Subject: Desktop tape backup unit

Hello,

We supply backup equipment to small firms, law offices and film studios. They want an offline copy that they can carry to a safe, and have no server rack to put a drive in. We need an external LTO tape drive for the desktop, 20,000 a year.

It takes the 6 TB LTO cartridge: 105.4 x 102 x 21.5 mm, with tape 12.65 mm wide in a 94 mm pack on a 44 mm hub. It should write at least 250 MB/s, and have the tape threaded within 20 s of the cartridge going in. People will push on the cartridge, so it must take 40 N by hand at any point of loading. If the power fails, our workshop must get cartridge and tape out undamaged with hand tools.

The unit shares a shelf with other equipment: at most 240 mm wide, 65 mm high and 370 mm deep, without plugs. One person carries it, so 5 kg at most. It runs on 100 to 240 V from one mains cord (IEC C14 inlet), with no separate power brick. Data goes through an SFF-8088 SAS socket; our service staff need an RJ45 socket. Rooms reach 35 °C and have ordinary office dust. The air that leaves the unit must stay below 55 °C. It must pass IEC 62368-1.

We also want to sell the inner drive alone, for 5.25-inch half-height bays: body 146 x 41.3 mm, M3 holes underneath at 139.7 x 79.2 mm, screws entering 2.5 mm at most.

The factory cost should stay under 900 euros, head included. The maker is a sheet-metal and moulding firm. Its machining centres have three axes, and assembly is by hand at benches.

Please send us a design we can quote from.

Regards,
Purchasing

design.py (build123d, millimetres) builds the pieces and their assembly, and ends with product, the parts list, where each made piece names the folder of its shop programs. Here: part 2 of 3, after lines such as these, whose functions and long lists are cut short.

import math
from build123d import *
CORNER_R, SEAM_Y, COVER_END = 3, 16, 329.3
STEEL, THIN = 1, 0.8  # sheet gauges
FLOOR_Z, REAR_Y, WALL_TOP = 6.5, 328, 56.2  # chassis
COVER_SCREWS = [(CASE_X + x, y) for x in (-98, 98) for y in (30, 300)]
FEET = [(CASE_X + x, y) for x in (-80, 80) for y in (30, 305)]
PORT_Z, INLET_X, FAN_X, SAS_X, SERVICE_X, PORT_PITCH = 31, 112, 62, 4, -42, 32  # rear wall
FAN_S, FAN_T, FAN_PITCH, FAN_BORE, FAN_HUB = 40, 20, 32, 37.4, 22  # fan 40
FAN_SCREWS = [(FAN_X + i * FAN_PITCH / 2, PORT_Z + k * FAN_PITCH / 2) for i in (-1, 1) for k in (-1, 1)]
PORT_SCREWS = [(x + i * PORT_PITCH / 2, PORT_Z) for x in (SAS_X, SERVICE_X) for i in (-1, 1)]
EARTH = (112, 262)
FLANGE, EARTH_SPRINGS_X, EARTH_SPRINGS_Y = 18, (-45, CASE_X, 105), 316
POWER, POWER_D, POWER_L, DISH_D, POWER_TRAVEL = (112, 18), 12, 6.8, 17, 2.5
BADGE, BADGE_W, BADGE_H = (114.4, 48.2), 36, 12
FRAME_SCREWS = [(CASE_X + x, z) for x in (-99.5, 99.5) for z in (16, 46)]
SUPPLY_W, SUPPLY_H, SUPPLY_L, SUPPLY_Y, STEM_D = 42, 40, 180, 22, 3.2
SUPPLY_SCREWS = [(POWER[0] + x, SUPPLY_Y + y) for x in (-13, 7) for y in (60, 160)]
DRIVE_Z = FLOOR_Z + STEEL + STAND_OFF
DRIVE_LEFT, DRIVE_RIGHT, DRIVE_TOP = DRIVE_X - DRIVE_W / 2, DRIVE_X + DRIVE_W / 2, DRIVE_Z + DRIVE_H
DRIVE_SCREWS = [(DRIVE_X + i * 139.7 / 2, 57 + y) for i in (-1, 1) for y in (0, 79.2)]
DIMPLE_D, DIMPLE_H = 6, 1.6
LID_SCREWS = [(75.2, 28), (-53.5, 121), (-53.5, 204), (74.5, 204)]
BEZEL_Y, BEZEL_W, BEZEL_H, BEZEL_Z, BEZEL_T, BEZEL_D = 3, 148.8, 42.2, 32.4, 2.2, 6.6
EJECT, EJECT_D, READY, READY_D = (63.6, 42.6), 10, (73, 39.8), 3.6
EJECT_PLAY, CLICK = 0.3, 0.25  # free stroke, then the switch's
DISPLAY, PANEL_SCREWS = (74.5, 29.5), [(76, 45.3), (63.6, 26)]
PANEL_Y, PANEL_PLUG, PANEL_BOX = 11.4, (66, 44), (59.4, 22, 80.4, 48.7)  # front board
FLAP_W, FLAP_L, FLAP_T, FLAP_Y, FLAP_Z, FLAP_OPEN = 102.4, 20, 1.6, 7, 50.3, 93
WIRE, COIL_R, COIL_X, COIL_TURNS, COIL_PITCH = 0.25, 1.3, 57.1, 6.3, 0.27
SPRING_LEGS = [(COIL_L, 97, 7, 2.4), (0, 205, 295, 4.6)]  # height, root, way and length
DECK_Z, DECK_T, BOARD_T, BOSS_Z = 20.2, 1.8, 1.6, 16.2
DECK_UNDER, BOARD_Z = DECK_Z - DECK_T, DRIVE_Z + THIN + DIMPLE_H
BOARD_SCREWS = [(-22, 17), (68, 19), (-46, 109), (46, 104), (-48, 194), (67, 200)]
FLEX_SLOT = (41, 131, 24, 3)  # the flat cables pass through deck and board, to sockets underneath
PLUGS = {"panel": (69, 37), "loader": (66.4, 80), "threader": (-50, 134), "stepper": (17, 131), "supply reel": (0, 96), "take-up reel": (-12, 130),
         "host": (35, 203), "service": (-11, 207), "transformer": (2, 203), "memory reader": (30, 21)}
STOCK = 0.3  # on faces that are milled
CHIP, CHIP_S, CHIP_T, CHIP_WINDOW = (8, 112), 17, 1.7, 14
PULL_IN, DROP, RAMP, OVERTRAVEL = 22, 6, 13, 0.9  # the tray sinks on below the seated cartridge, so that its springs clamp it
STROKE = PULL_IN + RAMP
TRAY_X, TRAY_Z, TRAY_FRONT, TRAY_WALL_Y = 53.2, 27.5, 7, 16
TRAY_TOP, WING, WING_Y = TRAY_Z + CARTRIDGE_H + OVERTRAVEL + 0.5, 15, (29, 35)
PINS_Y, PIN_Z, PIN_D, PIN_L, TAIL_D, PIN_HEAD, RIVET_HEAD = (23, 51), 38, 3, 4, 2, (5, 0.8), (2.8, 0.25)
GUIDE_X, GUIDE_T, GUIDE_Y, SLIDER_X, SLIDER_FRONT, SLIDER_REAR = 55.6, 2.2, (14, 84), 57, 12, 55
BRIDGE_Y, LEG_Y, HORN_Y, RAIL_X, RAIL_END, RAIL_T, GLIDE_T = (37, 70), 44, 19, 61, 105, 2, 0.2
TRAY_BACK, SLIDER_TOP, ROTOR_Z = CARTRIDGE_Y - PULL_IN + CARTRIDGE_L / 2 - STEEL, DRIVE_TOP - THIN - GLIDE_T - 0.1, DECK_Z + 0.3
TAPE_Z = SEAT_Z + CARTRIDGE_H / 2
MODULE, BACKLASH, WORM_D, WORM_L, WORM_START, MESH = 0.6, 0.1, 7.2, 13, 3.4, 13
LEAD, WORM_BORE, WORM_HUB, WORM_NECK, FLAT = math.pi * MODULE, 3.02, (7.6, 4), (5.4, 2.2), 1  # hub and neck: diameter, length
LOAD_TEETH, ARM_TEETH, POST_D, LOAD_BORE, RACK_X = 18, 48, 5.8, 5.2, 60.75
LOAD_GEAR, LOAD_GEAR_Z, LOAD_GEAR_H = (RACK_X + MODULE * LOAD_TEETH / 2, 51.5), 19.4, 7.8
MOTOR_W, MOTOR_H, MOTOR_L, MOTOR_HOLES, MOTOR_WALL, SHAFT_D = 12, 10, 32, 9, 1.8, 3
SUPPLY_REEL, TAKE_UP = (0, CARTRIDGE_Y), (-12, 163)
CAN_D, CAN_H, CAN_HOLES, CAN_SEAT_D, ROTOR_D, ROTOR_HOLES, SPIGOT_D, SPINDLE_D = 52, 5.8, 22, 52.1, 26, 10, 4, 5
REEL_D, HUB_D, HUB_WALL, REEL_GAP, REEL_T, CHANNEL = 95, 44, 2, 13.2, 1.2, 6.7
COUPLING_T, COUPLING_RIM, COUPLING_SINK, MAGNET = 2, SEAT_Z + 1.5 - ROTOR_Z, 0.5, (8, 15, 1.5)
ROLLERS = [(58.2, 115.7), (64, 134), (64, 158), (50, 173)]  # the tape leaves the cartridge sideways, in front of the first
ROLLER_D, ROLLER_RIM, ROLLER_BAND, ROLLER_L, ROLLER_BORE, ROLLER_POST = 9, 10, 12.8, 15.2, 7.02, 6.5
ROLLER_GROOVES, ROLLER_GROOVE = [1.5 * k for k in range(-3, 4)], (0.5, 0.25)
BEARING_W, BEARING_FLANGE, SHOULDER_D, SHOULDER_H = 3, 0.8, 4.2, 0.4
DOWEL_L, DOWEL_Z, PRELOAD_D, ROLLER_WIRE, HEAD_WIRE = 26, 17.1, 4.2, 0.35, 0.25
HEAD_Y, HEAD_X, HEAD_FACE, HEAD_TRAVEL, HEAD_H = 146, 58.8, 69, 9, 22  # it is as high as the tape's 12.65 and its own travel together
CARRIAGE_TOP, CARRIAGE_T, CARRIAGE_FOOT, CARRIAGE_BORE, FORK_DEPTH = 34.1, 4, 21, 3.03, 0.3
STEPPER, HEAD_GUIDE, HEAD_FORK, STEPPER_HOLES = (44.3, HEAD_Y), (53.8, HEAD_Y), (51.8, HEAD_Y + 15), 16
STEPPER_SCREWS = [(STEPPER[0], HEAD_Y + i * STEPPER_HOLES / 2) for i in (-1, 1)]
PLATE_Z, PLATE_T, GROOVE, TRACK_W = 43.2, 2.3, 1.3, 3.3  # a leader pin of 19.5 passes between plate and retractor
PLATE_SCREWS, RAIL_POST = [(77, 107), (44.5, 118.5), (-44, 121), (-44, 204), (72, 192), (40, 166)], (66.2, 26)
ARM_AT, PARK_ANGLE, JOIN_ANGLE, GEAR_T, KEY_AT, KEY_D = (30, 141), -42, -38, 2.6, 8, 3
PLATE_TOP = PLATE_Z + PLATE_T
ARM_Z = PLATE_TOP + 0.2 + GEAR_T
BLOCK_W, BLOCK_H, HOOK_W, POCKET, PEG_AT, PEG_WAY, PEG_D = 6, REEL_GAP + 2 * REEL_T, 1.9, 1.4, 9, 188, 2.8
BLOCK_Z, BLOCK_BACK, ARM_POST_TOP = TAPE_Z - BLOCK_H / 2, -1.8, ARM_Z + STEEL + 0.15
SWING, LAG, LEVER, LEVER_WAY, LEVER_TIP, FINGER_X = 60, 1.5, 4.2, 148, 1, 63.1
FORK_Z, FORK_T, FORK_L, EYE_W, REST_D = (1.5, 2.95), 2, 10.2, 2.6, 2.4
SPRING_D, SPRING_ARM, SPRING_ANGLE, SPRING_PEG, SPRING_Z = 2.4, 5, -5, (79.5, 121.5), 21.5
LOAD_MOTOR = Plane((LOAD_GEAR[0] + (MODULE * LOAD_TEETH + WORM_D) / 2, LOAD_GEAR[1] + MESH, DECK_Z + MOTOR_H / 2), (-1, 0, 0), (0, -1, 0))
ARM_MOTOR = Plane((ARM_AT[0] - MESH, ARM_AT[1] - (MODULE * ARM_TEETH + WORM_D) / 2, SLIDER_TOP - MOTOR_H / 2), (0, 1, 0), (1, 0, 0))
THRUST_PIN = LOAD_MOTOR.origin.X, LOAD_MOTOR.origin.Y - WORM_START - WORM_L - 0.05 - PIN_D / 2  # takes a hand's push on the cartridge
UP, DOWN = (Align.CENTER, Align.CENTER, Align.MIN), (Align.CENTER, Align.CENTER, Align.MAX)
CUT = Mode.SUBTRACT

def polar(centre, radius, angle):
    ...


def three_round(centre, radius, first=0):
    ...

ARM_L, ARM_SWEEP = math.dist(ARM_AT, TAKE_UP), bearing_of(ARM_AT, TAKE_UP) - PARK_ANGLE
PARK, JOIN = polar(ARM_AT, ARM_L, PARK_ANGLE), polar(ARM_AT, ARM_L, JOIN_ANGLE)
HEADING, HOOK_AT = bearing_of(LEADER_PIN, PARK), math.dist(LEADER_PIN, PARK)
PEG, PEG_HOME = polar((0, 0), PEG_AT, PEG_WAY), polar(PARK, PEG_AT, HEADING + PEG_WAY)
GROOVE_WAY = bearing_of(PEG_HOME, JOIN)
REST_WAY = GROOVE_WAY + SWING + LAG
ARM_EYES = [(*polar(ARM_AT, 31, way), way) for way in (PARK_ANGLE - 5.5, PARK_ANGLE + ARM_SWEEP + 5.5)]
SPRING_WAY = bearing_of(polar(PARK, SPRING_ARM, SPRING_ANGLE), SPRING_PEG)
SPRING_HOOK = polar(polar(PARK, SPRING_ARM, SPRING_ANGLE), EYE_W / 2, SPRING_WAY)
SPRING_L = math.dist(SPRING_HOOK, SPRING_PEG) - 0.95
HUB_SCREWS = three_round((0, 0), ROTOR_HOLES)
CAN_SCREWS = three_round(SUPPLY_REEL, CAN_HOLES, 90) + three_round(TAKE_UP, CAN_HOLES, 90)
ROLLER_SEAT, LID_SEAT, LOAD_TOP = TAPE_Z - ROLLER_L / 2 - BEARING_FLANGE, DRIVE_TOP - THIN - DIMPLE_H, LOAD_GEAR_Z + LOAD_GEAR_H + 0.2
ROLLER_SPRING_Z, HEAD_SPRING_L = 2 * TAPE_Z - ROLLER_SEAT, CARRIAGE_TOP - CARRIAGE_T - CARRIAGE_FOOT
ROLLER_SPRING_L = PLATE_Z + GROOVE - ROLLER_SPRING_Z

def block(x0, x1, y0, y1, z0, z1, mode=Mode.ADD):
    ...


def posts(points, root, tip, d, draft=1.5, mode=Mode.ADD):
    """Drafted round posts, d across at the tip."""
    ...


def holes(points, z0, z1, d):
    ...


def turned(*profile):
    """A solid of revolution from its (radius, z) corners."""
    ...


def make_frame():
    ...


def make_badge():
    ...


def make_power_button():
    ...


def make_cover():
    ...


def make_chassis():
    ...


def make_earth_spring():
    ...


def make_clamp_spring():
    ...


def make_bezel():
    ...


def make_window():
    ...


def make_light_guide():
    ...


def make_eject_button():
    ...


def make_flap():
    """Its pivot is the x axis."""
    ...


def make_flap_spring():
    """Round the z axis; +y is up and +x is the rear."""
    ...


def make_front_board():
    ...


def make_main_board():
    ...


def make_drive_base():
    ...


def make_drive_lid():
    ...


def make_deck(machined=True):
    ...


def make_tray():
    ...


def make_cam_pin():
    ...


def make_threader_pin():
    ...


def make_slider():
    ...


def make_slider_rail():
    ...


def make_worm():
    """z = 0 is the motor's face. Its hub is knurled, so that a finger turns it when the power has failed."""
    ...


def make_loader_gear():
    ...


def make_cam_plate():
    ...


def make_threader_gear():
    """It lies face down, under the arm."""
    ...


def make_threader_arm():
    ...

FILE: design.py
def make_leader_block():
    """It turns about z; its claws trail along -x and open to +y. The leader pin slips back into a pocket under their lips.

    Its back follows the track, and its shoe closes the take-up hub.
    """
    s, front, lip = HOOK_W / 2, HOOK_W / 2 - HOOK_AT, -HOOK_W / 2 - HOOK_AT
    back, shoe = lip - POCKET, [(0.9 - HUB_D / 2, 2.6), (-HUB_D / 2, 2.6), (-HUB_D / 2, -BLOCK_W), (0, -BLOCK_W)]
    with BuildPart() as leader:
        with BuildSketch(Plane.XY, Plane.XY.offset(BLOCK_H - REEL_T)):
            Polygon((0, 0.2), (front + 2.2, 0.2), (front + 0.6, 0.6), (front, 0.3), (front, -s), (back, -s), (back, s), (lip, s), (lip - 0.8, 2.2), *shoe, align=None)
        extrude(amount=REEL_T, dir=(0, 0, 1))
        with BuildSketch():
            Polygon((0, 0), (-BLOCK_W / 2, 0), (-BLOCK_W / 2 - 1.5, BLOCK_BACK), (back - 0.8, BLOCK_BACK), *shoe, align=None)
        extrude(amount=BLOCK_H, dir=(0, 0, 1))
        with BuildSketch():
            Circle(HUB_D / 2 - 0.05)
            with Locations(polar((0, 0), ARM_L, PEG_WAY - math.degrees(math.acos(PEG_AT / 2 / ARM_L)))):
                Circle(ARM_L + BLOCK_W / 2 - 0.05, mode=Mode.INTERSECT)
        extrude(amount=BLOCK_H, mode=Mode.INTERSECT)
        Cylinder(BLOCK_W / 2, PLATE_Z - 0.3 - BLOCK_Z, align=UP)
        posts([PEG], BLOCK_H, PLATE_Z + GROOVE - 0.3 - BLOCK_Z, PEG_D, draft=0.5)  # runs in the cam plate
        posts([PEG], 0, DECK_Z + FORK_Z[0] + 0.25 - BLOCK_Z, PEG_D, draft=0.5)  # lies in the retractor's fork
        posts([(0, 0)], PLATE_Z - BLOCK_Z, 0, PIN_D + 0.2, draft=0.6, mode=CUT)
    return leader.part

def make_retractor():
    """z = 0 is the deck. When the loader is home, its fork lies along the cam plate's groove, and its nose steers the returning block into it."""
    (low, top), gap, way = FORK_Z, PEG_D + 0.5, LEVER_WAY - GROOVE_WAY
    tip, eye = polar((0, 0), LEVER, way), polar((0, 0), SPRING_ARM, SPRING_ANGLE - REST_WAY)
    nose, heel = [(4.4, 0), (4.4, -0.8), (2, -FORK_T)], [(1, gap + FORK_T), (2, gap)]
    with BuildPart() as retractor:
        with BuildSketch():  # floor, whose round tip the slider's finger pushes
            Polygon((0, -FORK_T), (0, 0), tip, (tip[0], gap + FORK_T - 0.5), *heel, *nose, align=None)
            with Locations(Rot(Z=-GROOVE_WAY) * Pos(FINGER_X + 0.3 - PARK[0], polar((0, 0), LEVER, LEVER_WAY)[1] - LEVER_TIP + 0.3)):
                Rectangle(10, 10, align=Align.MAX, mode=CUT)
            Circle(1.8)
            with Locations(tip):
                Circle(LEVER_TIP)
        extrude(amount=low, dir=(0, 0, 1))
        with BuildSketch(Plane.XY.offset(low)):
            SlotCenterPoint((eye[0] / 2, eye[1] / 2), eye, EYE_W)
            Rectangle(10, gap, align=(Align.CENTER, Align.MIN), mode=CUT)
            Polygon((-FORK_L, -FORK_T), *reversed(nose), (-FORK_L, 0), align=None)
            Polygon((-FORK_L, gap), *reversed(heel), (-FORK_L, gap + FORK_T), align=None)
        extrude(amount=top - low, dir=(0, 0, 1))
        posts([eye], low, 0.1, 1.6)  # the spring's eye lies round it, shut in by the deck
        Cylinder(PIN_D / 2, DECK_Z - BOSS_Z + 0.4, align=DOWN)
    return retractor.part


# ---- Reels and tape path

def make_coupling():
    with BuildPart() as tooth:
        with BuildSketch(Plane.YZ.offset(15.5)):
            Polygon((-0.75, 0), (0.75, 0), (0.3, 1.2), (-0.3, 1.2), align=None)
        extrude(amount=3.3)
    with BuildPart() as coupling:
        Cylinder(19, COUPLING_RIM, align=UP)
        holes([(0, 0)], COUPLING_T, COUPLING_RIM, 31)
        with Locations((0, 0, COUPLING_RIM)), PolarLocations(0, 60):  # the teeth also press in the legs of the cartridge's reel lock
            add(tooth.part)
        posts([(0, 0)], COUPLING_T, COUPLING_T + 1.2, MAGNET[0] - 0.2)
        holes([(0, 0)], 0, COUPLING_RIM, SPIGOT_D + 0.1)
        holes(HUB_SCREWS, 0, COUPLING_T, 2.4)
        holes(HUB_SCREWS, COUPLING_T - COUPLING_SINK, COUPLING_T, 4.4)
    return coupling.part


def channel(width):
    """The leader block's way in to the axis, with a funnel outside the hub."""
    centre, end = (ARM_AT[0] - TAKE_UP[0], ARM_AT[1] - TAKE_UP[1]), PARK_ANGLE + ARM_SWEEP

    def beside(side, flare, radius):
        reach = ARM_L + side * (width / 2 + flare)
        return polar(centre, reach, end - math.degrees(math.acos(min((ARM_L**2 + reach**2 - radius**2) / (2 * ARM_L * reach), 1))))

    with BuildSketch() as slot:
        with BuildLine():
            for side in (-1, 1):
                ThreePointArc(beside(side, 0, width / 2), beside(side, 0, HUB_D / 4), beside(side, 0, HUB_D / 2 - 0.8))
                Line(beside(side, 0, HUB_D / 2 - 0.8), beside(side, 0.6, HUB_D / 2 + STOCK))
                ThreePointArc(beside(side, 0.6, HUB_D / 2 + STOCK), beside(side, 1.2, 0.4 * REEL_D), beside(side, 1.9, 0.55 * REEL_D))
            Line(*[beside(side, 1.9, 0.55 * REEL_D) for side in (-1, 1)])
            ThreePointArc(beside(-1, 0, width / 2), polar((0, 0), width / 2, end + 90), beside(1, 0, width / 2))
        make_face()
    return slot.sketch


def channel_core():
    top = TAPE_Z + REEL_GAP / 2 - ROTOR_Z
    return extrude(Pos(Z=top) * channel(CHANNEL + 0.3), amount=top - REEL_T, dir=(0, 0, -1), taper=0.6, mode=Mode.PRIVATE)


def make_take_up_reel(stock=0):
    """Its hub is moulded with draft, and then milled to a cylinder."""
    low, top, r = TAPE_Z - REEL_GAP / 2 - ROTOR_Z, TAPE_Z + REEL_GAP / 2 - ROTOR_Z, HUB_D / 2
    with BuildPart() as reel:
        add(turned((0, 0), (r - 0.1, 0), (r, low - REEL_T), (REEL_D / 2, low - REEL_T), (REEL_D / 2, low), (r + stock, low), (r + stock / 2, top), (0, top)))
        with BuildSketch(Plane.XY.offset(top)) as hollow:
            Circle(r - HUB_WALL)
            add(channel(CHANNEL + 3), mode=CUT)
        extrude(amount=-1.7, mode=CUT)
        with BuildSketch(Plane.XY.offset(top - 1.7)):
            add(hollow.sketch_local)
            with PolarLocations(r / 2, 4, 150, 240):  # ribs, against the pressure of the pack
                Rectangle(r, 1.2, mode=CUT)
        extrude(amount=REEL_T + 1.7 - top, taper=0.6, mode=CUT)
        add(channel_core(), mode=CUT)
        holes([(0, 0)], 0, REEL_T, SPIGOT_D + 0.1)
        holes(HUB_SCREWS, 0, REEL_T, 2.4)
    return reel.part


def make_reel_flange():
    with BuildPart() as flange:
        with BuildSketch():
            Circle(REEL_D / 2)
            add(channel(CHANNEL + 0.3), mode=CUT)
        extrude(amount=REEL_T)
        with BuildSketch():  # centres it in the hub
            Circle(HUB_D / 2 - HUB_WALL - 0.1)
            Circle(HUB_D / 2 - HUB_WALL - 1.2, mode=CUT)
            add(channel(CHANNEL + 3.3), mode=CUT)
        extrude(amount=-1.5)
        holes(HUB_SCREWS, 0, REEL_T, 4.6)  # the hub screws go in through these
    return flange.part


def make_roller():
    end, band, r, rim, bore = ROLLER_L / 2, ROLLER_BAND / 2, ROLLER_D / 2, ROLLER_RIM / 2, ROLLER_BORE / 2
    with BuildPart() as roller:
        add(turned((bore, -end), (rim, -end), (rim, -band - 0.3), (r, -band), (r, band), (rim, band + 0.3), (rim, end), (bore, end)))
        for z in ROLLER_GROOVES:
            add(ring(ROLLER_D - 2 * ROLLER_GROOVE[1], ROLLER_RIM, ROLLER_GROOVE[0], z - ROLLER_GROOVE[0] / 2), mode=CUT)
    return roller.part


def make_head_carriage(stock=0):
    """A spring under its fork loads bore and thread one way. The head is bonded to it in a jig that sets its azimuth."""
    under, foot = CARRIAGE_TOP - CARRIAGE_T, CARRIAGE_FOOT
    with BuildPart() as carriage:
        with BuildSketch(Plane.XY.offset(under)):
            SlotCenterPoint(((STEPPER[0] + HEAD_GUIDE[0]) / 2, HEAD_Y), STEPPER, 7)
            with Locations((HEAD_FORK[0], HEAD_FORK[1] + 2.5)):
                Rectangle(6.4, HEAD_FORK[1] + 2.5 - HEAD_Y, align=(Align.CENTER, Align.MAX))
            with Locations((HEAD_X - 2.5, HEAD_Y)):
                Rectangle(5, 10)
        extrude(amount=CARRIAGE_T, taper=0.6)
        with BuildSketch(Plane.XY.offset(under)):
            with Locations((HEAD_FORK[0], HEAD_FORK[1] + 2)):
                SlotCenterToCenter(4 + 2 * FORK_DEPTH, CARRIAGE_BORE - 2 * stock, rotation=90)
        extrude(amount=CARRIAGE_T, mode=CUT)
        posts([HEAD_GUIDE], under, foot, 6, draft=0.6)
        block(HEAD_X - 1.6, HEAD_X, HEAD_Y - 5, HEAD_Y + 5, under - 3, under)
        holes([HEAD_GUIDE], foot, CARRIAGE_TOP, CARRIAGE_BORE - 2 * stock)
        holes([STEPPER], under, CARRIAGE_TOP, 2.2 if stock else 3)
    return carriage.part


# ---- Bought parts

def ring(bore, outside, height, z=0):
    return turned((bore / 2, z), (outside / 2, z), (outside / 2, z + height), (bore / 2, z + height))


def make_screw(d, length, head, high):
    with BuildPart() as screw:
        add(turned((0, -length), (0.38 * d, -length), (d / 2, 0.12 * d - length), (d / 2, 0), (head / 2, 0), (head / 2, high / 2), (0.3 * head, high), (0, high)))
        with Locations(Pos(Z=high), Pos(Z=high) * Rot(Z=90)):
            Box(head / 2, d / 5, high, mode=CUT)
    return screw.part


def make_countersunk_screw():
    return turned((0, -4), (1, -4), (1, -1.24), (2.24, 0), (0, 0))


def make_nut():
    with BuildPart() as nut:
        with BuildSketch():
            RegularPolygon(3.5, 6, major_radius=False)
            Circle(2, mode=CUT)
        extrude(amount=3.2)
    return nut.part


def make_ring_terminal():
    with BuildPart() as terminal:
        add(ring(4.3, 8, 0.75))
        block(3, 8, -1.4, 1.4, 0, 0.75)
        with Locations(Pos(12, 0, 1.65) * Rot(Y=90)):
            Cylinder(2.15, 10)
    return terminal.part


def make_gear_motor():
    with BuildPart() as motor:
        Box(MOTOR_W, MOTOR_H, 9, align=DOWN)
        with BuildSketch(Plane.XY.offset(-9)):
            Circle(MOTOR_W / 2)
            Rectangle(MOTOR_W, MOTOR_H, mode=Mode.INTERSECT)
        extrude(amount=-15)
        Cylinder(2, 0.8, align=UP)
        add(make_rod(7.6, -MOTOR_L, -24))  # encoder: its magnet and board
        block(-MOTOR_W / 2, MOTOR_W / 2, -MOTOR_H / 2, MOTOR_H / 2, -27, -26)
        holes([(0, 0)], -4, 1, SHAFT_D + 0.06)
        holes([(-MOTOR_HOLES / 2, 0), (MOTOR_HOLES / 2, 0)], -2, 0, 1.6)
    return motor.part


def make_rod(d, z0, z1):
    return turned((0, z0), (d / 2, z0), (d / 2, z1), (0, z1))


def make_motor_shaft():
    with BuildPart() as shaft:
        add(make_rod(SHAFT_D, -3.9, 10))
        block(-SHAFT_D, -FLAT, -SHAFT_D, SHAFT_D, 1, 10, CUT)
    return shaft.part


def make_reel_motor():
    with BuildPart() as motor:
        Cylinder(CAN_D / 2, CAN_H, align=DOWN)
        holes([(0, 0)], -4, 0, ROTOR_D + 0.2)
        holes([(0, 0)], -CAN_H, 0, SPINDLE_D + 0.2)
        holes(three_round((0, 0), CAN_HOLES, 90), -4, 0, 2)
    return motor.part


def make_reel_rotor():
    with BuildPart() as rotor:
        add(make_rod(ROTOR_D, DECK_UNDER - ROTOR_Z - 3.9, 0))
        Cylinder(SPIGOT_D / 2, 1, align=UP)
        add(make_rod(SPINDLE_D, DECK_UNDER - CAN_H - ROTOR_Z, 0))
        with BuildSketch(Plane.XY.offset(DECK_UNDER - CAN_H - ROTOR_Z)):  # socket for a 2.5 hex key
            RegularPolygon(1.27, 6, major_radius=False)
        extrude(amount=3, mode=CUT)
        holes(HUB_SCREWS, -4, 0, 2)
    return rotor.part


def make_stepper():
    with BuildPart() as stepper:
        with BuildSketch():
            SlotCenterToCenter(STEPPER_HOLES, 5, rotation=90)
        extrude(amount=0.8)
        Cylinder(5, 7.8, align=UP)
        holes([(0, 0)], 2, 7.8, 3.06)
        holes([(0, -STEPPER_HOLES / 2), (0, STEPPER_HOLES / 2)], 0, 0.8, 2.3)
    return stepper.part


def make_head():
    reach = HEAD_FACE - HEAD_X
    with BuildPart() as head:
        block(0, reach - 4, -6, 6, -5, 5)  # voice coil
        with BuildSketch():
            Polygon((reach - 4, -3), (reach - 0.5, -3), (reach, -1), (reach, 1), (reach - 0.5, 3), (reach - 4, 3), align=None)
        extrude(amount=HEAD_H / 2, both=True)
    return head.part


def make_inner_ring():
    return turned((PIN_D / 2, 0), (2.15, 0), (2.15, 1), (2.7, 1), (2.7, 2), (2.15, 2), (2.15, BEARING_W), (PIN_D / 2, BEARING_W))


def make_outer_ring():
    """Flange down."""
    return turned((2.25, 0), (4.05, 0), (4.05, BEARING_FLANGE), (3.5, BEARING_FLANGE), (3.5, BEARING_W), (2.25, BEARING_W), (2.25, 2.02), (2.72, 2.02), (2.72, 0.98), (2.25, 0.98))


def make_tact_switch():
    with BuildPart() as switch:
        Box(6, 6, 3.5, align=UP)
        with GridLocations(4.5, 7.4, 2, 2):
            Box(0.7, 1.6, 0.3, align=UP)
        holes([(0, 0)], 2.7 - CLICK, 3.5, 3.6)
    return switch.part


def make_supply():
    x, z = POWER
    with BuildPart() as supply:
        block(x - SUPPLY_W / 2, x + SUPPLY_W / 2, SUPPLY_Y, SUPPLY_Y + SUPPLY_L, DRIVE_Z, DRIVE_Z + SUPPLY_H)
        block(x - 17, x + 17, SUPPLY_Y + SUPPLY_L, SUPPLY_Y + SUPPLY_L + 8, PORT_Z - 5, PORT_Z + 5)  # shrouded terminals
        holes(SUPPLY_SCREWS, DRIVE_Z, DRIVE_Z + 4, 3)
        with Locations(Pos(x, SUPPLY_Y, z) * Rot(X=-90)):
            Cylinder(STEM_D / 2 + 0.05, 5 + POWER_TRAVEL, align=UP, mode=CUT)
    return supply.part


def make_inlet():
    """IEC 60320 C14, with a fuse drawer, for a 1 mm panel."""
    with BuildPart() as inlet:
        with BuildSketch():
            RectangleRounded(31, 36, 2)
        extrude(amount=3)
        with BuildSketch():
            RectangleRounded(27.1, 31.6, 2.3)
        extrude(amount=-24)
        with BuildSketch(Plane.XY.offset(3)):
            Polygon((-12.3, -3.3), (12.3, -3.3), (12.3, 8.3), (7.3, 13.3), (-7.3, 13.3), (-12.3, 8.3), align=None)
        extrude(amount=-16.5, mode=CUT)
        for x, y, pin in ((-7, 3, 12.5), (7, 3, 12.5), (0, 7, 15.5)):
            block(x - 1, x + 1, y - 2, y + 2, -14, pin - 14)
            block(x - 0.4, x + 0.4, y - 3.15, y + 3.15, -32, -24)
        with BuildSketch(Plane.XZ):
            Polygon((13.25, -1.1), (13.25, -8), (14.5, -1.1), align=None)
            mirror(about=Plane.YZ)
        extrude(amount=4, both=True)
        with BuildSketch(Plane.XY.offset(3)):
            with Locations((0, -10.2)):
                Rectangle(24, 8)
                Rectangle(23, 7, mode=CUT)
        extrude(amount=-1.5, mode=CUT)
    return inlet.part


def port(w, h, depth, mouth):
    """A socket whose flange lies behind the panel at z = 0."""
    with BuildPart() as socket:
        Box(PORT_PITCH + 7, h + 2, 4, align=DOWN)
        with BuildSketch(Plane.XY.offset(STEEL + 0.5)):
            RectangleRounded(w, h, 1)
        extrude(amount=-depth - 6)
        for mouth_w, low, top, start in mouth:
            block(-mouth_w / 2, mouth_w / 2, low, top, STEEL + 0.5 - depth, STEEL + 0.5 - start, CUT)
        holes([(-PORT_PITCH / 2, 0), (PORT_PITCH / 2, 0)], -4, 0, 3)
    return socket.part


def make_sas_port():  # SFF-8088
    return port(22, 11, 30, [(18.2, -4, 4, 0)])


def make_service_port():  # RJ45
    return port(16, 15, 16, [(11.9, -1.6, 5.3, 0), (6.3, -3.3, 0, 0), (4.1, -5.3, 0, 0), (6.3, -5.3, 0, 1.6)])


def make_fan_frame():
    with BuildPart() as frame:
        with BuildSketch(Plane.XY, Plane.XY.offset(FAN_T - 3.5)):
            RectangleRounded(FAN_S, FAN_S, 3.4)
            with GridLocations(FAN_PITCH, FAN_PITCH, 2, 2):
                Circle(1.75, mode=CUT)
        extrude(amount=3.5)
        Cylinder(FAN_S / 2 - 0.2, FAN_T, align=UP)
        holes([(0, 0)], 0, FAN_T, FAN_BORE)
        Cylinder(FAN_HUB / 2, 2.5, align=UP)
        with PolarLocations(14.6, 3, -90):
            Box(9.2, 3.8, 2.5, align=UP)
    return frame.part


def make_fan_rotor():
    with BuildPart() as rotor:
        add(make_rod(FAN_HUB, 2.9, FAN_T - 0.5))
        with PolarLocations(13.3, 7):
            with Locations(Pos(Z=11.2) * Rot(X=50)):
                Box(8, 15, 0.8)
    return rotor.part


def flipped(x, y, z):
    return Pos(x, y, z) * Rot(X=180)


def facing_front(x, y, z):
    return Pos(x, y, z) * Rot(X=90)


def facing_rear(x, y, z):
    return Plane((x, y, z), (-1, 0, 0), (0, 1, 0)).location


if __name__ == "__main__":
    m16, m2, m2_long, m3, m3_long = make_screw(1.6, 3, 3.2, 1.3), make_screw(2, 4, 4, 1.6), make_screw(2, 6, 4, 1.6), make_screw(3, 4, 5.6, 2.4), make_screw(3, 5, 5.6, 2.4)
    frame_screw, tapping, fan_screw = make_screw(2.9, 9.5, 5.5, 2.4), make_screw(2.2, 6.5, 4.2, 1.8), make_screw(3.9, 6.5, 7.4, 3.2)
    washer, earth_spring, clamp_spring, cam_pin, worm, roller = ring(3.2, 7, 0.5), make_earth_spring(), make_clamp_spring(), make_cam_pin(), make_worm(), make_roller()
    motor, shaft, can, rotor = make_gear_motor(), make_motor_shaft(), make_reel_motor(), make_reel_rotor()
    inner, outer, dowel, sunk = make_inner_ring(), make_outer_ring(), make_rod(PIN_D, 0, DOWEL_L), make_countersunk_screw()
    foot = turned((0, 0), (0, -FLOOR_Z), (5, -FLOOR_Z), (6, 0))
    bezel, panel = facing_front(0, BEZEL_Y, 0), facing_front(0, PANEL_Y + BOARD_T, 0)
    motors, reels = (LOAD_MOTOR.location, ARM_MOTOR.location), (Pos(*SUPPLY_REEL, ROTOR_Z), Pos(*TAKE_UP, ROTOR_Z))
    bearings = [Pos(x, y, ROLLER_SEAT) for x, y in ROLLERS] + [flipped(x, y, ROLLER_SPRING_Z) for x, y in ROLLERS]
    fan, coil = facing_front(FAN_X, REAR_Y - STEEL, PORT_Z), Plane((COIL_X, FLAP_Y, FLAP_Z), (0, 1, 0), (1, 0, 0)).location
    tips = [list((coil * Pos(*polar(polar((0, 0), COIL_R, root), leg, way), z)).position) for z, root, way, leg in SPRING_LEGS]
    floor_top = FLOOR_Z + STEEL
    assembly = Compound(children=[
        Pos() * make_chassis(),  # Chassis-1
        Pos() * make_cover(),  # Cover-1
        facing_front(0, 0, 0) * make_frame(),  # Front frame-1
        facing_front(BADGE[0], 0.5, BADGE[1]) * make_badge(),  # Badge-1
        facing_front(POWER[0], 0.3, POWER[1]) * make_power_button(),  # Power button-1
        *[Pos(x, EARTH_SPRINGS_Y, WALL_TOP - STEEL / 2) * Rot(Z=-90) * earth_spring for x in EARTH_SPRINGS_X],  # Earth spring
        *[Pos(x, y, FLOOR_Z) * foot for x, y in FEET],  # Foot
        *[flipped(x, y, FLOOR_Z - STEEL) * ring(3.2, 6, 0.6) for x, y in COVER_SCREWS],  # Cover washer
        *[flipped(x, y, FLOOR_Z - STEEL - 0.6) * m3_long for x, y in COVER_SCREWS],  # Cover screw
        *[facing_rear(x, SEAM_Y + STEEL, z) * frame_screw for x, z in FRAME_SCREWS],  # Frame screw
        Pos() * make_supply(),  # Power supply-1
        facing_rear(POWER[0], 1.9, POWER[1]) * make_rod(STEM_D, 0, SUPPLY_Y + 3.1),  # Power switch stem-1
        *[flipped(x, y, DRIVE_Z - STEEL) * washer for x, y in DRIVE_SCREWS + SUPPLY_SCREWS],  # Mounting washer
        *[flipped(x, y, DRIVE_Z - STEEL - 0.5) * m3 for x, y in DRIVE_SCREWS],  # Mounting screw
        *[flipped(x, y, DRIVE_Z - STEEL - 0.5) * m3_long for x, y in SUPPLY_SCREWS],  # Supply screw
        facing_rear(INLET_X, REAR_Y, PORT_Z) * make_inlet(),  # Mains inlet-1
        Pos(*EARTH, FLOOR_Z) * make_rod(4, 0, 10),  # Earth stud-1
        Pos(*EARTH, floor_top) * ring(4.3, 8, 0.8),  # Toothed washer-1
        Pos(*EARTH, floor_top + 0.8) * Rot(Z=90) * make_ring_terminal(),  # Earth terminal-1
        Pos(*EARTH, floor_top + 1.55) * make_nut(),  # Earth nut-1
        fan * make_fan_frame(),  # Fan frame-1
        fan * make_fan_rotor(),  # Fan rotor-1
        *[facing_rear(x, REAR_Y, z) * fan_screw for x, z in FAN_SCREWS],  # Fan screw
        facing_rear(SAS_X, REAR_Y - STEEL, PORT_Z) * make_sas_port(),  # SAS port-1
        facing_rear(SERVICE_X, REAR_Y - STEEL, PORT_Z) * make_service_port(),  # Service port-1

        *[facing_rear(x, REAR_Y, z) * m3_long for x, z in PORT_SCREWS],  # Port screw
        bezel * make_bezel(),  # Bezel-1
        bezel * make_window(),  # Display window-1
        bezel * Pos(*READY) * make_light_guide(),  # Ready light guide-1
        bezel * Pos(*EJECT) * make_eject_button(),  # Eject button-1
        facing_front(0, FLAP_Y, FLAP_Z) * make_flap(),  # Flap-1
        coil * make_flap_spring(),  # Flap spring-1
        panel * make_front_board(),  # Front board-1
        panel * Pos(*EJECT, BOARD_T) * make_tact_switch(),  # Eject switch-1
        panel * Pos(*EJECT, BOARD_T) * make_rod(3.5, 2.7, 5),  # Eject switch plunger-1
        *[panel * flipped(x, z, 0) * tapping for x, z in PANEL_SCREWS],  # Front board screw
        Pos() * make_deck(),  # Deck-1
        Pos() * make_drive_base(),  # Drive base-1
        Pos() * make_drive_lid(),  # Drive lid-1
        *[Pos(x, y, DRIVE_TOP - DIMPLE_H) * m2 for x, y in LID_SCREWS],  # Lid screw
        Pos(Z=BOARD_Z) * make_main_board(),  # Main board-1
        Pos(*CHIP, BOARD_Z + BOARD_T) * Box(CHIP_S, CHIP_S, CHIP_T, align=UP),  # Controller chip-1
        Pos(*CHIP, DECK_UNDER) * Box(CHIP_S - 1, CHIP_S - 1, DECK_UNDER - BOARD_Z - BOARD_T - CHIP_T, align=DOWN),  # Thermal pad-1
        *[flipped(x, y, BOARD_Z - THIN) * m2_long for x, y in BOARD_SCREWS],  # Base screw
        Pos() * make_tray(),  # Tray-1
        *[Pos(s * (TRAY_X - 8), WING_Y[0], TRAY_TOP + STEEL / 2) * Rot(Z=90) * Rot(X=180) * clamp_spring for s in (-1, 1)],  # Clamp spring
        *[Pos(s * (TRAY_X + STEEL), y, PIN_Z) * Rot(Y=s * 90) * cam_pin for s in (-1, 1) for y in PINS_Y],  # Cam pin
        Pos() * make_slider(),  # Loader slider-1
        Pos() * make_slider_rail(),  # Slider rail-1
        Pos(*RAIL_POST, PLATE_TOP + RAIL_T) * m2_long,  # Rail screw-1
        Pos(*PLATE_SCREWS[0], PLATE_TOP + RAIL_T) * make_screw(2, 8, 4, 1.6),  # Rail and plate screw-1
        *[Pos(s * (SLIDER_X + 0.5), (HORN_Y + RAIL_END) / 2, DRIVE_TOP - THIN) * Box(5, RAIL_END - HORN_Y + 2, GLIDE_T, align=DOWN) for s in (-1, 1)],  # Glide strip
        Pos(*LOAD_GEAR, LOAD_GEAR_Z) * make_loader_gear(),  # Loader gear-1
        *[place * motor for place in motors],  # Gear motor
        *[place * shaft for place in motors],  # Gear motor shaft
        *[place * worm for place in motors],  # Worm
        *[place * Pos(-FLAT, 0, WORM_START + WORM_HUB[1] / 2) * Rot(Y=-90) * Pos(Z=2.5) * make_rod(2, -2.5, 0) for place in motors],  # Worm set screw
        Pos(*THRUST_PIN, BOSS_Z) * make_rod(PIN_D, 0, 12),  # Thrust pin-1
        *[place * Pos(s * MOTOR_HOLES / 2, 0, MOTOR_WALL - 0.05) * m16 for place in motors for s in (-1, 1)],  # Motor screw
        Pos(*LOAD_GEAR, LOAD_TOP) * ring(2.7, 6, 0.5),  # Loader gear washer-1
        Pos(*LOAD_GEAR, LOAD_TOP + 0.5) * make_screw(2.5, 5, 5, 2.1),  # Loader gear screw-1
        Pos(*ARM_AT, ARM_POST_TOP) * washer,  # Threader gear washer-1
        Pos(*ARM_AT, ARM_POST_TOP + 0.5) * tapping,  # Threader gear screw-1
        Pos() * make_cam_plate(),  # Cam plate-1
        *[Pos(x, y, PLATE_TOP) * m2_long for x, y in PLATE_SCREWS[1:]],  # Cam plate screw
        *[Pos(x, y, PLATE_TOP) * Rot(Z=way) * Box(3.6, 2.9, 1.7, align=UP) for x, y, way in ARM_EYES],  # Arm sensor
        flipped(*ARM_AT, ARM_Z) * make_threader_gear(),  # Threader gear-1
        Pos(*ARM_AT, ARM_Z) * Rot(Z=PARK_ANGLE) * make_threader_arm(),  # Threader arm-1
        flipped(*PARK, ARM_Z) * make_threader_pin(),  # Threader pin-1
        Pos(*PARK, BLOCK_Z) * Rot(Z=HEADING + SWING) * make_leader_block(),  # Leader block-1
        Pos(*PARK, DECK_Z) * Rot(Z=REST_WAY) * make_retractor(),  # Retractor-1
        Pos(*PARK, BOSS_Z + 0.1) * ring(PIN_D - 0.05, 7, 0.6),  # Push-on retainer-1
        Pos(*SPRING_HOOK, SPRING_Z) * Rot(Z=SPRING_WAY) * Rot(Y=90) * ring(SPRING_D - 2 * WIRE, SPRING_D, SPRING_L),  # Retractor spring-1
        *[Pos(x, y, DECK_UNDER) * can for x, y in (SUPPLY_REEL, TAKE_UP)],  # Reel motor
        *[place * rotor for place in reels],  # Reel motor rotor
        *[Pos(x, y, DECK_Z) * sunk for x, y in CAN_SCREWS],  # Reel motor screw
        reels[0] * make_coupling(),  # Reel coupling-1
        reels[0] * ring(*MAGNET, COUPLING_T),  # Coupling magnet-1
        reels[1] * make_take_up_reel(),  # Take-up reel-1
        Pos(*TAKE_UP, TAPE_Z + REEL_GAP / 2) * make_reel_flange(),  # Reel flange-1
        *[place * Pos(x, y, z) * m2 for place, z in zip(reels, (COUPLING_T - COUPLING_SINK, REEL_T)) for x, y in HUB_SCREWS],  # Hub screw
        *[Pos(x, y, DOWEL_Z) * dowel for x, y in ROLLERS + [HEAD_GUIDE, HEAD_FORK]],  # Guide pin
        *[flipped(x, y, TAPE_Z) * roller for x, y in ROLLERS],  # Guide roller
        *[place * inner for place in bearings],  # Bearing inner ring
        *[place * outer for place in bearings],  # Bearing outer ring
        *[Pos(x, y, ROLLER_SPRING_Z) * ring(PRELOAD_D - 2 * ROLLER_WIRE, PRELOAD_D, ROLLER_SPRING_L) for x, y in ROLLERS],  # Bearing spring
        Pos(*STEPPER, DECK_Z) * make_stepper(),  # Head stepper-1
        Pos(*STEPPER, DECK_Z) * make_rod(3, 2.1, 22.8),  # Head lead screw-1
        *[Pos(x, y, DECK_Z + 0.8) * m2 for x, y in STEPPER_SCREWS],  # Stepper screw
        Pos() * make_head_carriage(),  # Head carriage-1
        Pos(*HEAD_FORK, CARRIAGE_FOOT) * ring(PRELOAD_D - 2 * HEAD_WIRE, PRELOAD_D, HEAD_SPRING_L),  # Head spring-1
        Pos(HEAD_X, HEAD_Y, TAPE_Z - HEAD_TRAVEL / 2) * make_head(),  # Tape head-1
    ])

    def copies(name, *numbers):
        return [f"{name}-{n}" for n in (numbers if len(numbers) != 1 else range(1, numbers[0] + 1))]

    def made(folder, material, finish, **more):
        return {"folder": folder, "material": material, "finish": finish, **more}

    def unit(name, material, finish, grams, **more):
        return {"bought": name, "material": material, "finish": finish, "grams": grams, **more}

    def tapped(d, pitch, points, z0, z1, male=False):
        return [{"male": male, "d": d, "pitch": pitch, "from": [x, y, z0], "to": [x, y, z1]} for x, y in points]

    def joint(name, kind, on, at, axis, ends=None, **more):
        return {"name": name, "type": kind, "on": on, "moves": name, "at": list(at), "axis": axis, **({"range": ends} if ends else {}), **more}

    def put(names, way, travel=25):
        return {"put": [names] if isinstance(names, str) else names, "from": way, "travel": travel}

    def lead(d, colour, *points, start="case"):
        """A wire through points, each with its direction."""
        return {"d": d, "finish": f"{colour} plastic", "through": [[start if k == 0 else "case", list(p), way] for k, (p, way) in enumerate(points)]}

    def plug(name, x=0):
        return PLUGS[name][0] + x, PLUGS[name][1], BOARD_Z + BOARD_T + 0.3

    def socket(place, x=0, y=0):
        return place[0] + x, place[1] + y, BOARD_Z - 0.5

    def through_slot(x, way):
        y = FLEX_SLOT[1]
        return ((x, y, DECK_Z), NZ), ((x, y, BOARD_Z + 0.8), NZ), ((x + 1.5 * way[0], y + 1.5 * way[1], BOARD_Z - 0.7), way)

    def terminal(x):
        return POWER[0] + x, SUPPLY_Y + SUPPLY_L + 7.5, PORT_Z

    X, Y, Z, NX, NY, NZ = [1, 0, 0], [0, 1, 0], [0, 0, 1], [-1, 0, 0], [0, -1, 0], [0, 0, -1]
    GALVANISED, PLASTIC, BLACK = "galvanised steel DX51D", "PC-ABS V0", "#2b2b2b plastic"
    SUPPLY = "enclosed power supply 100-240 V to 12 V 60 W, with fuse and lit latching mains switch"
    FAN = "axial fan 40 x 40 x 20, 12 V 1.6 W, 18 m3/h"
    GEAR_MOTOR = "brushed DC gear motor, 12 x 10 gearbox, with encoder, 12 V, 200 rpm, 0.015 N m"
    REEL_MOTOR = "flat brushless motor 52 x 9, 12 V 6 W, 35 mNm, with driver, brake input and tacho"
    STEPPER_MOTOR = "micro stepper motor 10 mm, 12 V 1 W, 20 steps, with M3 lead screw"
    BEARING = "flanged shielded ball bearing F683ZZ, 3 x 7 x 3"
    TACT = "surface-mount click switch, 6 x 6, 5 high, 1.6 N"
    LOADED, THREADED, HEAD_UP = 360 * STROKE / LEAD, ARM_SWEEP * ARM_TEETH, 360 * HEAD_TRAVEL / 0.5
    # The cartridge and its tape, which links the two reels, are not drawn
    product = {
        "name": "External half-height LTO tape drive",
        "yearly": 20000,
        "pieces": {
            "Chassis": made("chassis", GALVANISED, "zinc steel"),
            "Cover": made("cover", GALVANISED, "#a5a5a5 paint"),
            "Front frame": made("frame", PLASTIC, BLACK),
            "Badge": made("badge", "acrylic", "#0c0c0c plastic"),
            "Power button": made("power_button", "PC V0", "white plastic"),
            "Earth spring": made("earth_spring", "phosphor bronze", "tin", flexible=True),
            "Clamp spring": made("clamp_spring", "steel C45", "zinc steel", flexible=True),
            "Bezel": made("bezel", PLASTIC, BLACK),
            "Display window": made("window", "PC", "#262626 plastic"),  # smoked: the lit display shows through it
            "Ready light guide": made("light_guide", "PC", "#18a028 plastic"),
            "Eject button": made("eject_button", PLASTIC, BLACK),
            "Flap": made("flap", PLASTIC, BLACK),
            "Flap spring": made("flap_spring", "spring steel", "steel", flexible=True),
            "Front board": made("front_board", "FR4", "black paint"),  # both boards' black is solder mask
            "Main board": made("main_board", "FR4", "black paint"),
            "Deck": made("deck", "aluminium A380", "aluminium"),
            "Drive base": made("drive_base", GALVANISED, "zinc steel"),
            "Drive lid": made("drive_lid", GALVANISED, "zinc steel"),
            "Tray": made("tray", GALVANISED, "zinc steel"),
            "Cam pin": made("cam_pin", "stainless steel 304", "stainless steel", set=True),
            "Loader slider": made("slider", "steel DC01", "zinc steel"),
            "Slider rail": made("slider_rail", "PBT-GF30", "black plastic"),
            "Loader gear": made("loader_gear", "sintered steel", "steel"),
            "Worm": made("worm", "brass C360", "brass"),
            "Cam plate": made("cam_plate", "PBT-GF30", "black plastic"),
            "Threader gear": made("threader_gear", "acetal (POM)", "white plastic"),
            "Threader arm": made("threader_arm", GALVANISED, "zinc steel"),
            "Threader pin": made("threader_pin", "stainless steel 304", "stainless steel", set=True),
            "Leader block": made("leader_block", "acetal (POM)", "white plastic"),
            "Retractor": made("retractor", "acetal (POM)", "white plastic"),
            "Retractor spring": made("retractor_spring", "spring steel", "steel"),
            "Reel coupling": made("coupling", "PBT-GF30", "black plastic"),
            "Take-up reel": made("take_up_reel", "PC", "light grey plastic"),
            "Reel flange": made("reel_flange", "PC", "light grey plastic"),
            "Guide roller": made("roller", "aluminium 6061-T6", "aluminium"),
            "Head carriage": made("head_carriage", "PPS-GF40", "black plastic"),
            "Bearing spring": made("bearing_spring", "spring steel", "steel"),
            "Head spring": made("head_spring", "spring steel", "steel"),
            "Power supply": unit(SUPPLY, "steel", "zinc steel", 620, threads=tapped(3, 0.5, SUPPLY_SCREWS, DRIVE_Z, DRIVE_Z + 4)),
            "Power switch stem": unit(SUPPLY, "pc", "clear", 0.3),  # it carries the light of the supply's lamp to the button
            "Mains inlet": unit("IEC appliance inlet C14, 10 A, with fuse, snap-in, 1 mm panel", "pa6", "black plastic", 17),
            "Fan frame": unit(FAN, "pbt", "black plastic", 16),
            "Fan rotor": unit(FAN, "pbt", "dark grey plastic", 11),
            "SAS port": unit("SFF-8088 panel socket with lead to SFF-8482", "zinc", "nickel", 60, threads=tapped(3, 0.5, [(-PORT_PITCH / 2, 0), (PORT_PITCH / 2, 0)], 0, -4)),
            "Service port": unit("shielded RJ45 panel jack with lead", "brass", "nickel", 20, threads=tapped(3, 0.5, [(-PORT_PITCH / 2, 0), (PORT_PITCH / 2, 0)], 0, -4)),
            "Earth terminal": unit("crimp ring terminal M4, 0.5-1.5 mm2", "copper", "tin", 0.6),
            "Toothed washer": unit("toothed lock washer M4, DIN 6798 A", "spring steel", "zinc steel", 0.2),
            "Cover washer": unit("toothed lock washer M3, DIN 6798 A", "spring steel", "zinc steel", 0.1),  # it bites through the paint, and earths the cover
            "Glide strip": unit("self-adhesive nylon glide tape 5 x 0.2", "pa6", "white plastic", 0.1),
            "Arm sensor": unit("reflective photo sensor 3.6 x 2.9 x 1.7, 3.3 V, self-adhesive, with lead", "epoxy", "black plastic", 0.04),
            "Bearing inner ring": unit(BEARING, "bearing steel", "steel", 0.15),
            "Bearing outer ring": unit(BEARING, "bearing steel", "steel", 0.4),
            "Eject switch": unit(TACT, "pa6", "black plastic", 0.25),
            "Eject switch plunger": unit(TACT, "pom", "grey plastic", 0.03),
            "Controller chip": unit("tape controller chip, BGA 256, 5 W", "epoxy", "black plastic", 1.2),
            "Thermal pad": unit("thermal gap pad 16 x 16 x 1.5, 5 W/mK", "silicone", "blue rubber", 1),
            "Gear motor": unit(GEAR_MOTOR, "steel", "zinc steel", 10.5, threads=tapped(1.6, 0.35, [(-MOTOR_HOLES / 2, 0), (MOTOR_HOLES / 2, 0)], 0, -2)),
            "Gear motor shaft": unit(GEAR_MOTOR, "steel", "steel", 0.7),
            "Reel motor": unit(REEL_MOTOR, "steel", "zinc steel", 70, threads=tapped(2, 0.4, three_round((0, 0), CAN_HOLES, 90), 0, -4)),
            "Reel motor rotor": unit(REEL_MOTOR, "steel", "steel", 25, threads=tapped(2, 0.4, HUB_SCREWS, 0, -4)),
            "Coupling magnet": unit("ring magnet 15 x 8 x 1.5, neodymium", "neodymium", "nickel", 1.4),
            "Head stepper": unit(STEPPER_MOTOR, "steel", "zinc steel", 4),
            "Head lead screw": unit(STEPPER_MOTOR, "stainless steel", "steel", 1, threads=tapped(3, 0.5, [(0, 0)], 8, 22.8, True)),
            "Tape head": unit("32-channel thin-film tape head on its voice coil, with preamplifiers and write drivers on four 40-way flex cables", "ceramic", "dark grey plastic", 4),
            "Push-on retainer": unit("push-on retaining washer for a 3 mm shaft", "spring steel", "blackened steel", 0.1),
            **{name: {"bought": size} for size, names in {
                "ISO7045 M1.6x3": ["Motor screw"], "ISO7045 M2x4": ["Lid screw", "Hub screw", "Stepper screw"], "ISO7045 M2x6": ["Base screw", "Cam plate screw", "Rail screw"],
                "ISO7045 M2x8": ["Rail and plate screw"], "ISO7045 M3x4": ["Mounting screw"], "ISO7045 M3x5": ["Cover screw", "Port screw", "Supply screw"], "ISO7045 M2.5x5": ["Loader gear screw"], "ISO10642 M2x4": ["Reel motor screw"],
                "TAPPING 2.2x6.5": ["Front board screw", "Threader gear screw"], "TAPPING 2.9x9.5": ["Frame screw"], "TAPPING 3.9x6.5": ["Fan screw"],
                "ISO7089 M2.5": ["Loader gear washer"], "ISO7089 M3": ["Mounting washer", "Threader gear washer"], "STUD M4x10": ["Earth stud"], "ISO4032 M4": ["Earth nut"], "FOOT 12x6.5": ["Foot"],
                "ISO4026 M2x2.5": ["Worm set screw"], "ISO2338 3x12": ["Thrust pin"], "ISO2338 3x26": ["Guide pin"]}.items() for name in names},
        },
        "bodies": {
            "case": ["Chassis-1"],
            "power": ["Power button-1", "Power switch stem-1"],
            "fan": ["Fan rotor-1"],
            "flap": ["Flap-1"],
            "eject": ["Eject button-1"],
            "click": ["Eject switch plunger-1"],
            "load": ["Worm-1", "Gear motor shaft-1", "Worm set screw-1"],
            "loader gear": ["Loader gear-1"],
            "slider": ["Loader slider-1"],
            "tray": ["Tray-1", *copies("Cam pin", 4), *copies("Clamp spring", 2)],
            "retractor": ["Retractor-1", "Push-on retainer-1"],
            "thread": ["Worm-2", "Gear motor shaft-2", "Worm set screw-2"],
            "arm": ["Threader gear-1", "Threader arm-1", "Threader pin-1"],
            "leader": ["Leader block-1"],
            "supply reel": ["Reel motor rotor-1", "Reel coupling-1", "Coupling magnet-1", *copies("Hub screw", 3)],
            "take-up reel": ["Reel motor rotor-2", "Take-up reel-1", "Reel flange-1", *copies("Hub screw", 4, 5, 6)],
            **{f"roller {n}": [f"Guide roller-{n}", *copies("Bearing outer ring", n, n + 4)] for n in range(1, 5)},
            "seek": ["Head lead screw-1"],
            "head": ["Head carriage-1", "Tape head-1"],
        },

        "joins": [  # set screws and the mechanism's screws go in with thread locker
            ["Badge-1", "Front frame-1", "glue"], ["Display window-1", "Bezel-1", "glue"], *[[name, "Chassis-1", "glue"] for name in copies("Foot", 4)],  # self-adhesive
            *[[name, "Drive lid-1", "glue"] for name in copies("Glide strip", 2)], *[[name, "Cam plate-1", "glue"] for name in copies("Arm sensor", 2)],
            ["Power button-1", "Power switch stem-1", "press"], ["Mains inlet-1", "Chassis-1", "snap"], ["Bezel-1", "Drive lid-1", "snap"],
            ["Earth stud-1", "Chassis-1", "press"],  # its ribbed head is clinched into the sheet
            *[[name, "Chassis-1", "clamp"] for name in copies("Earth spring", 3)],
            ["Eject switch-1", "Front board-1", "solder"], ["Controller chip-1", "Main board-1", "solder"],
            ["Thermal pad-1", "Deck-1", "glue"],  # only tacky, and squeezed by a fifth between deck and chip
            *[[name, "Tray-1", "clamp"] for name in copies("Clamp spring", 2)],
            *[[name, "Tray-1", "stake"] for name in copies("Cam pin", 4)],
            ["Threader pin-1", "Threader arm-1", "stake"], ["Coupling magnet-1", "Reel coupling-1", "glue"], ["Tape head-1", "Head carriage-1", "glue"],
            ["Push-on retainer-1", "Retractor-1", "press"],  # its sprung teeth bite into the pivot
            ["Reel flange-1", "Take-up reel-1", "weld"],  # ultrasonic, on a ridge that melts away
            *[[name, "Deck-1", "press"] for name in ["Thrust pin-1", *copies("Guide pin", 6)]],
            *[[f"Bearing outer ring-{n + 1}", f"Guide roller-{n % 4 + 1}", "glue"] for n in range(8)],
            *[[f"Bearing inner ring-{n}", f"Guide pin-{n}", "press"] for n in range(1, 5)],  # down to the deck's shoulder; the upper rings slide, under their springs
        ],
        "joints": [  # worms, gears, rack, rail, cam slots and pivots run in PTFE grease
            joint("power", "slide", "case", (POWER[0], 0, POWER[1]), Y, [0, POWER_TRAVEL]),  # it latches and springs back inside the supply
            joint("fan", "hinge", "case", fan.position, Y),
            joint("flap", "hinge", "case", (0, FLAP_Y, FLAP_Z), X, [0, FLAP_OPEN]),
            joint("eject", "slide", "case", (EJECT[0], BEZEL_Y, EJECT[1]), Y, [0, EJECT_PLAY + CLICK]),
            joint("click", "slide", "case", (EJECT[0], PANEL_Y, EJECT[1]), Y, [0, CLICK]),
            joint("load", "hinge", "case", LOAD_MOTOR.origin, Y, [0, LOADED]),
            joint("loader gear", "hinge", "case", (*LOAD_GEAR, LOAD_GEAR_Z), NZ),
            joint("slider", "slide", "case", (SLIDER_X, SLIDER_FRONT, DECK_Z), Y, [0, STROKE]),
            joint("tray", "slide", "slider", (0, PINS_Y[0], PIN_Z), list(Vector(0, -RAMP, -DROP).normalized()), [0, math.hypot(RAMP, DROP)]),
            joint("retractor", "hinge", "case", (*PARK, DECK_Z), NZ, [0, SWING + LAG + 2]),
            joint("thread", "hinge", "case", ARM_MOTOR.origin, NX, [0, THREADED], after={"load": LOADED}),
            joint("arm", "hinge", "case", (*ARM_AT, ARM_Z), Z, [0, ARM_SWEEP]),
            joint("leader", "hinge", "arm", (*PARK, TAPE_Z), Z),
            joint("supply reel", "hinge", "case", (*SUPPLY_REEL, ROTOR_Z), NZ),
            joint("take-up reel", "hinge", "case", (*TAKE_UP, ROTOR_Z), Z),
            *[joint(f"roller {n}", "hinge", "case", (x, y, TAPE_Z), Z) for n, (x, y) in enumerate(ROLLERS, 1)],
            joint("seek", "hinge", "case", (*STEPPER, DECK_Z), NZ, [0, HEAD_UP]),
            joint("head", "slide", "case", (*HEAD_GUIDE, CARRIAGE_TOP), Z, [0, HEAD_TRAVEL]),
        ],
        "stops": [
            {"joint": "flap", "at": 0, "between": ["Flap-1", "Bezel-1"]}, {"joint": "flap", "at": FLAP_OPEN, "between": ["Flap-1", "Drive lid-1"]},
            {"joint": "eject", "at": 0, "between": ["Eject button-1", "Bezel-1"]}, {"joint": "eject", "at": EJECT_PLAY + CLICK, "between": ["Eject button-1", "Eject switch plunger-1"]},
            {"joint": "load", "at": 0, "between": ["Loader slider-1", "Deck-1"]}, {"joint": "load", "at": LOADED, "between": ["Loader slider-1", "Deck-1"]},
            {"joint": "retractor", "at": 0, "between": ["Retractor-1", "Deck-1"]},
            {"joint": "arm", "at": 0, "between": ["Threader pin-1", "Cam plate-1"]}, {"joint": "arm", "at": ARM_SWEEP, "between": ["Threader pin-1", "Cam plate-1"]},
            {"joint": "head", "at": 0, "between": ["Head carriage-1", "Deck-1"]}, {"joint": "head", "at": HEAD_TRAVEL, "between": ["Head carriage-1", "Cam plate-1"]},
        ],
        "couples": [
            {"follows": "loader gear", "drive": "load", "ratio": 1 / LOAD_TEETH, "between": ["Loader gear-1", "Worm-1"]},
            {"follows": "slider", "drive": "loader gear", "ratio": LEAD * LOAD_TEETH / 360, "between": ["Loader slider-1", "Loader gear-1"]},
            {"follows": "arm", "drive": "thread", "ratio": 1 / ARM_TEETH, "between": ["Threader gear-1", "Worm-2"]},
            {"follows": "head", "drive": "seek", "ratio": 0.5 / 360, "between": ["Head carriage-1", "Head lead screw-1"]},
        ],
        "followers": [
            {"joint": "click", "between": ["Eject switch plunger-1", "Eject button-1"], "toward": -1},
            {"joint": "tray", "between": ["Cam pin-1", "Deck-1"], "pushed": True},
            {"joint": "retractor", "between": ["Retractor-1", "Loader slider-1"], "pushed": True},
            {"joint": "leader", "between": ["Leader block-1", "Retractor-1", "Cam plate-1", "Take-up reel-1"], "pushed": True},
        ],
        "springs": [
            {"copy": "Flap spring-1", "from": ["case", tips[0]], "to": ["flap", tips[1]]},
            {"copy": "Retractor spring-1", "from": ["retractor", [*SPRING_HOOK, SPRING_Z]], "to": ["case", [*polar(SPRING_HOOK, SPRING_L, SPRING_WAY), SPRING_Z]]},
            {"copy": "Head spring-1", "from": ["case", [*HEAD_FORK, CARRIAGE_FOOT]], "to": ["head", [*HEAD_FORK, CARRIAGE_FOOT + HEAD_SPRING_L]]},
        ],
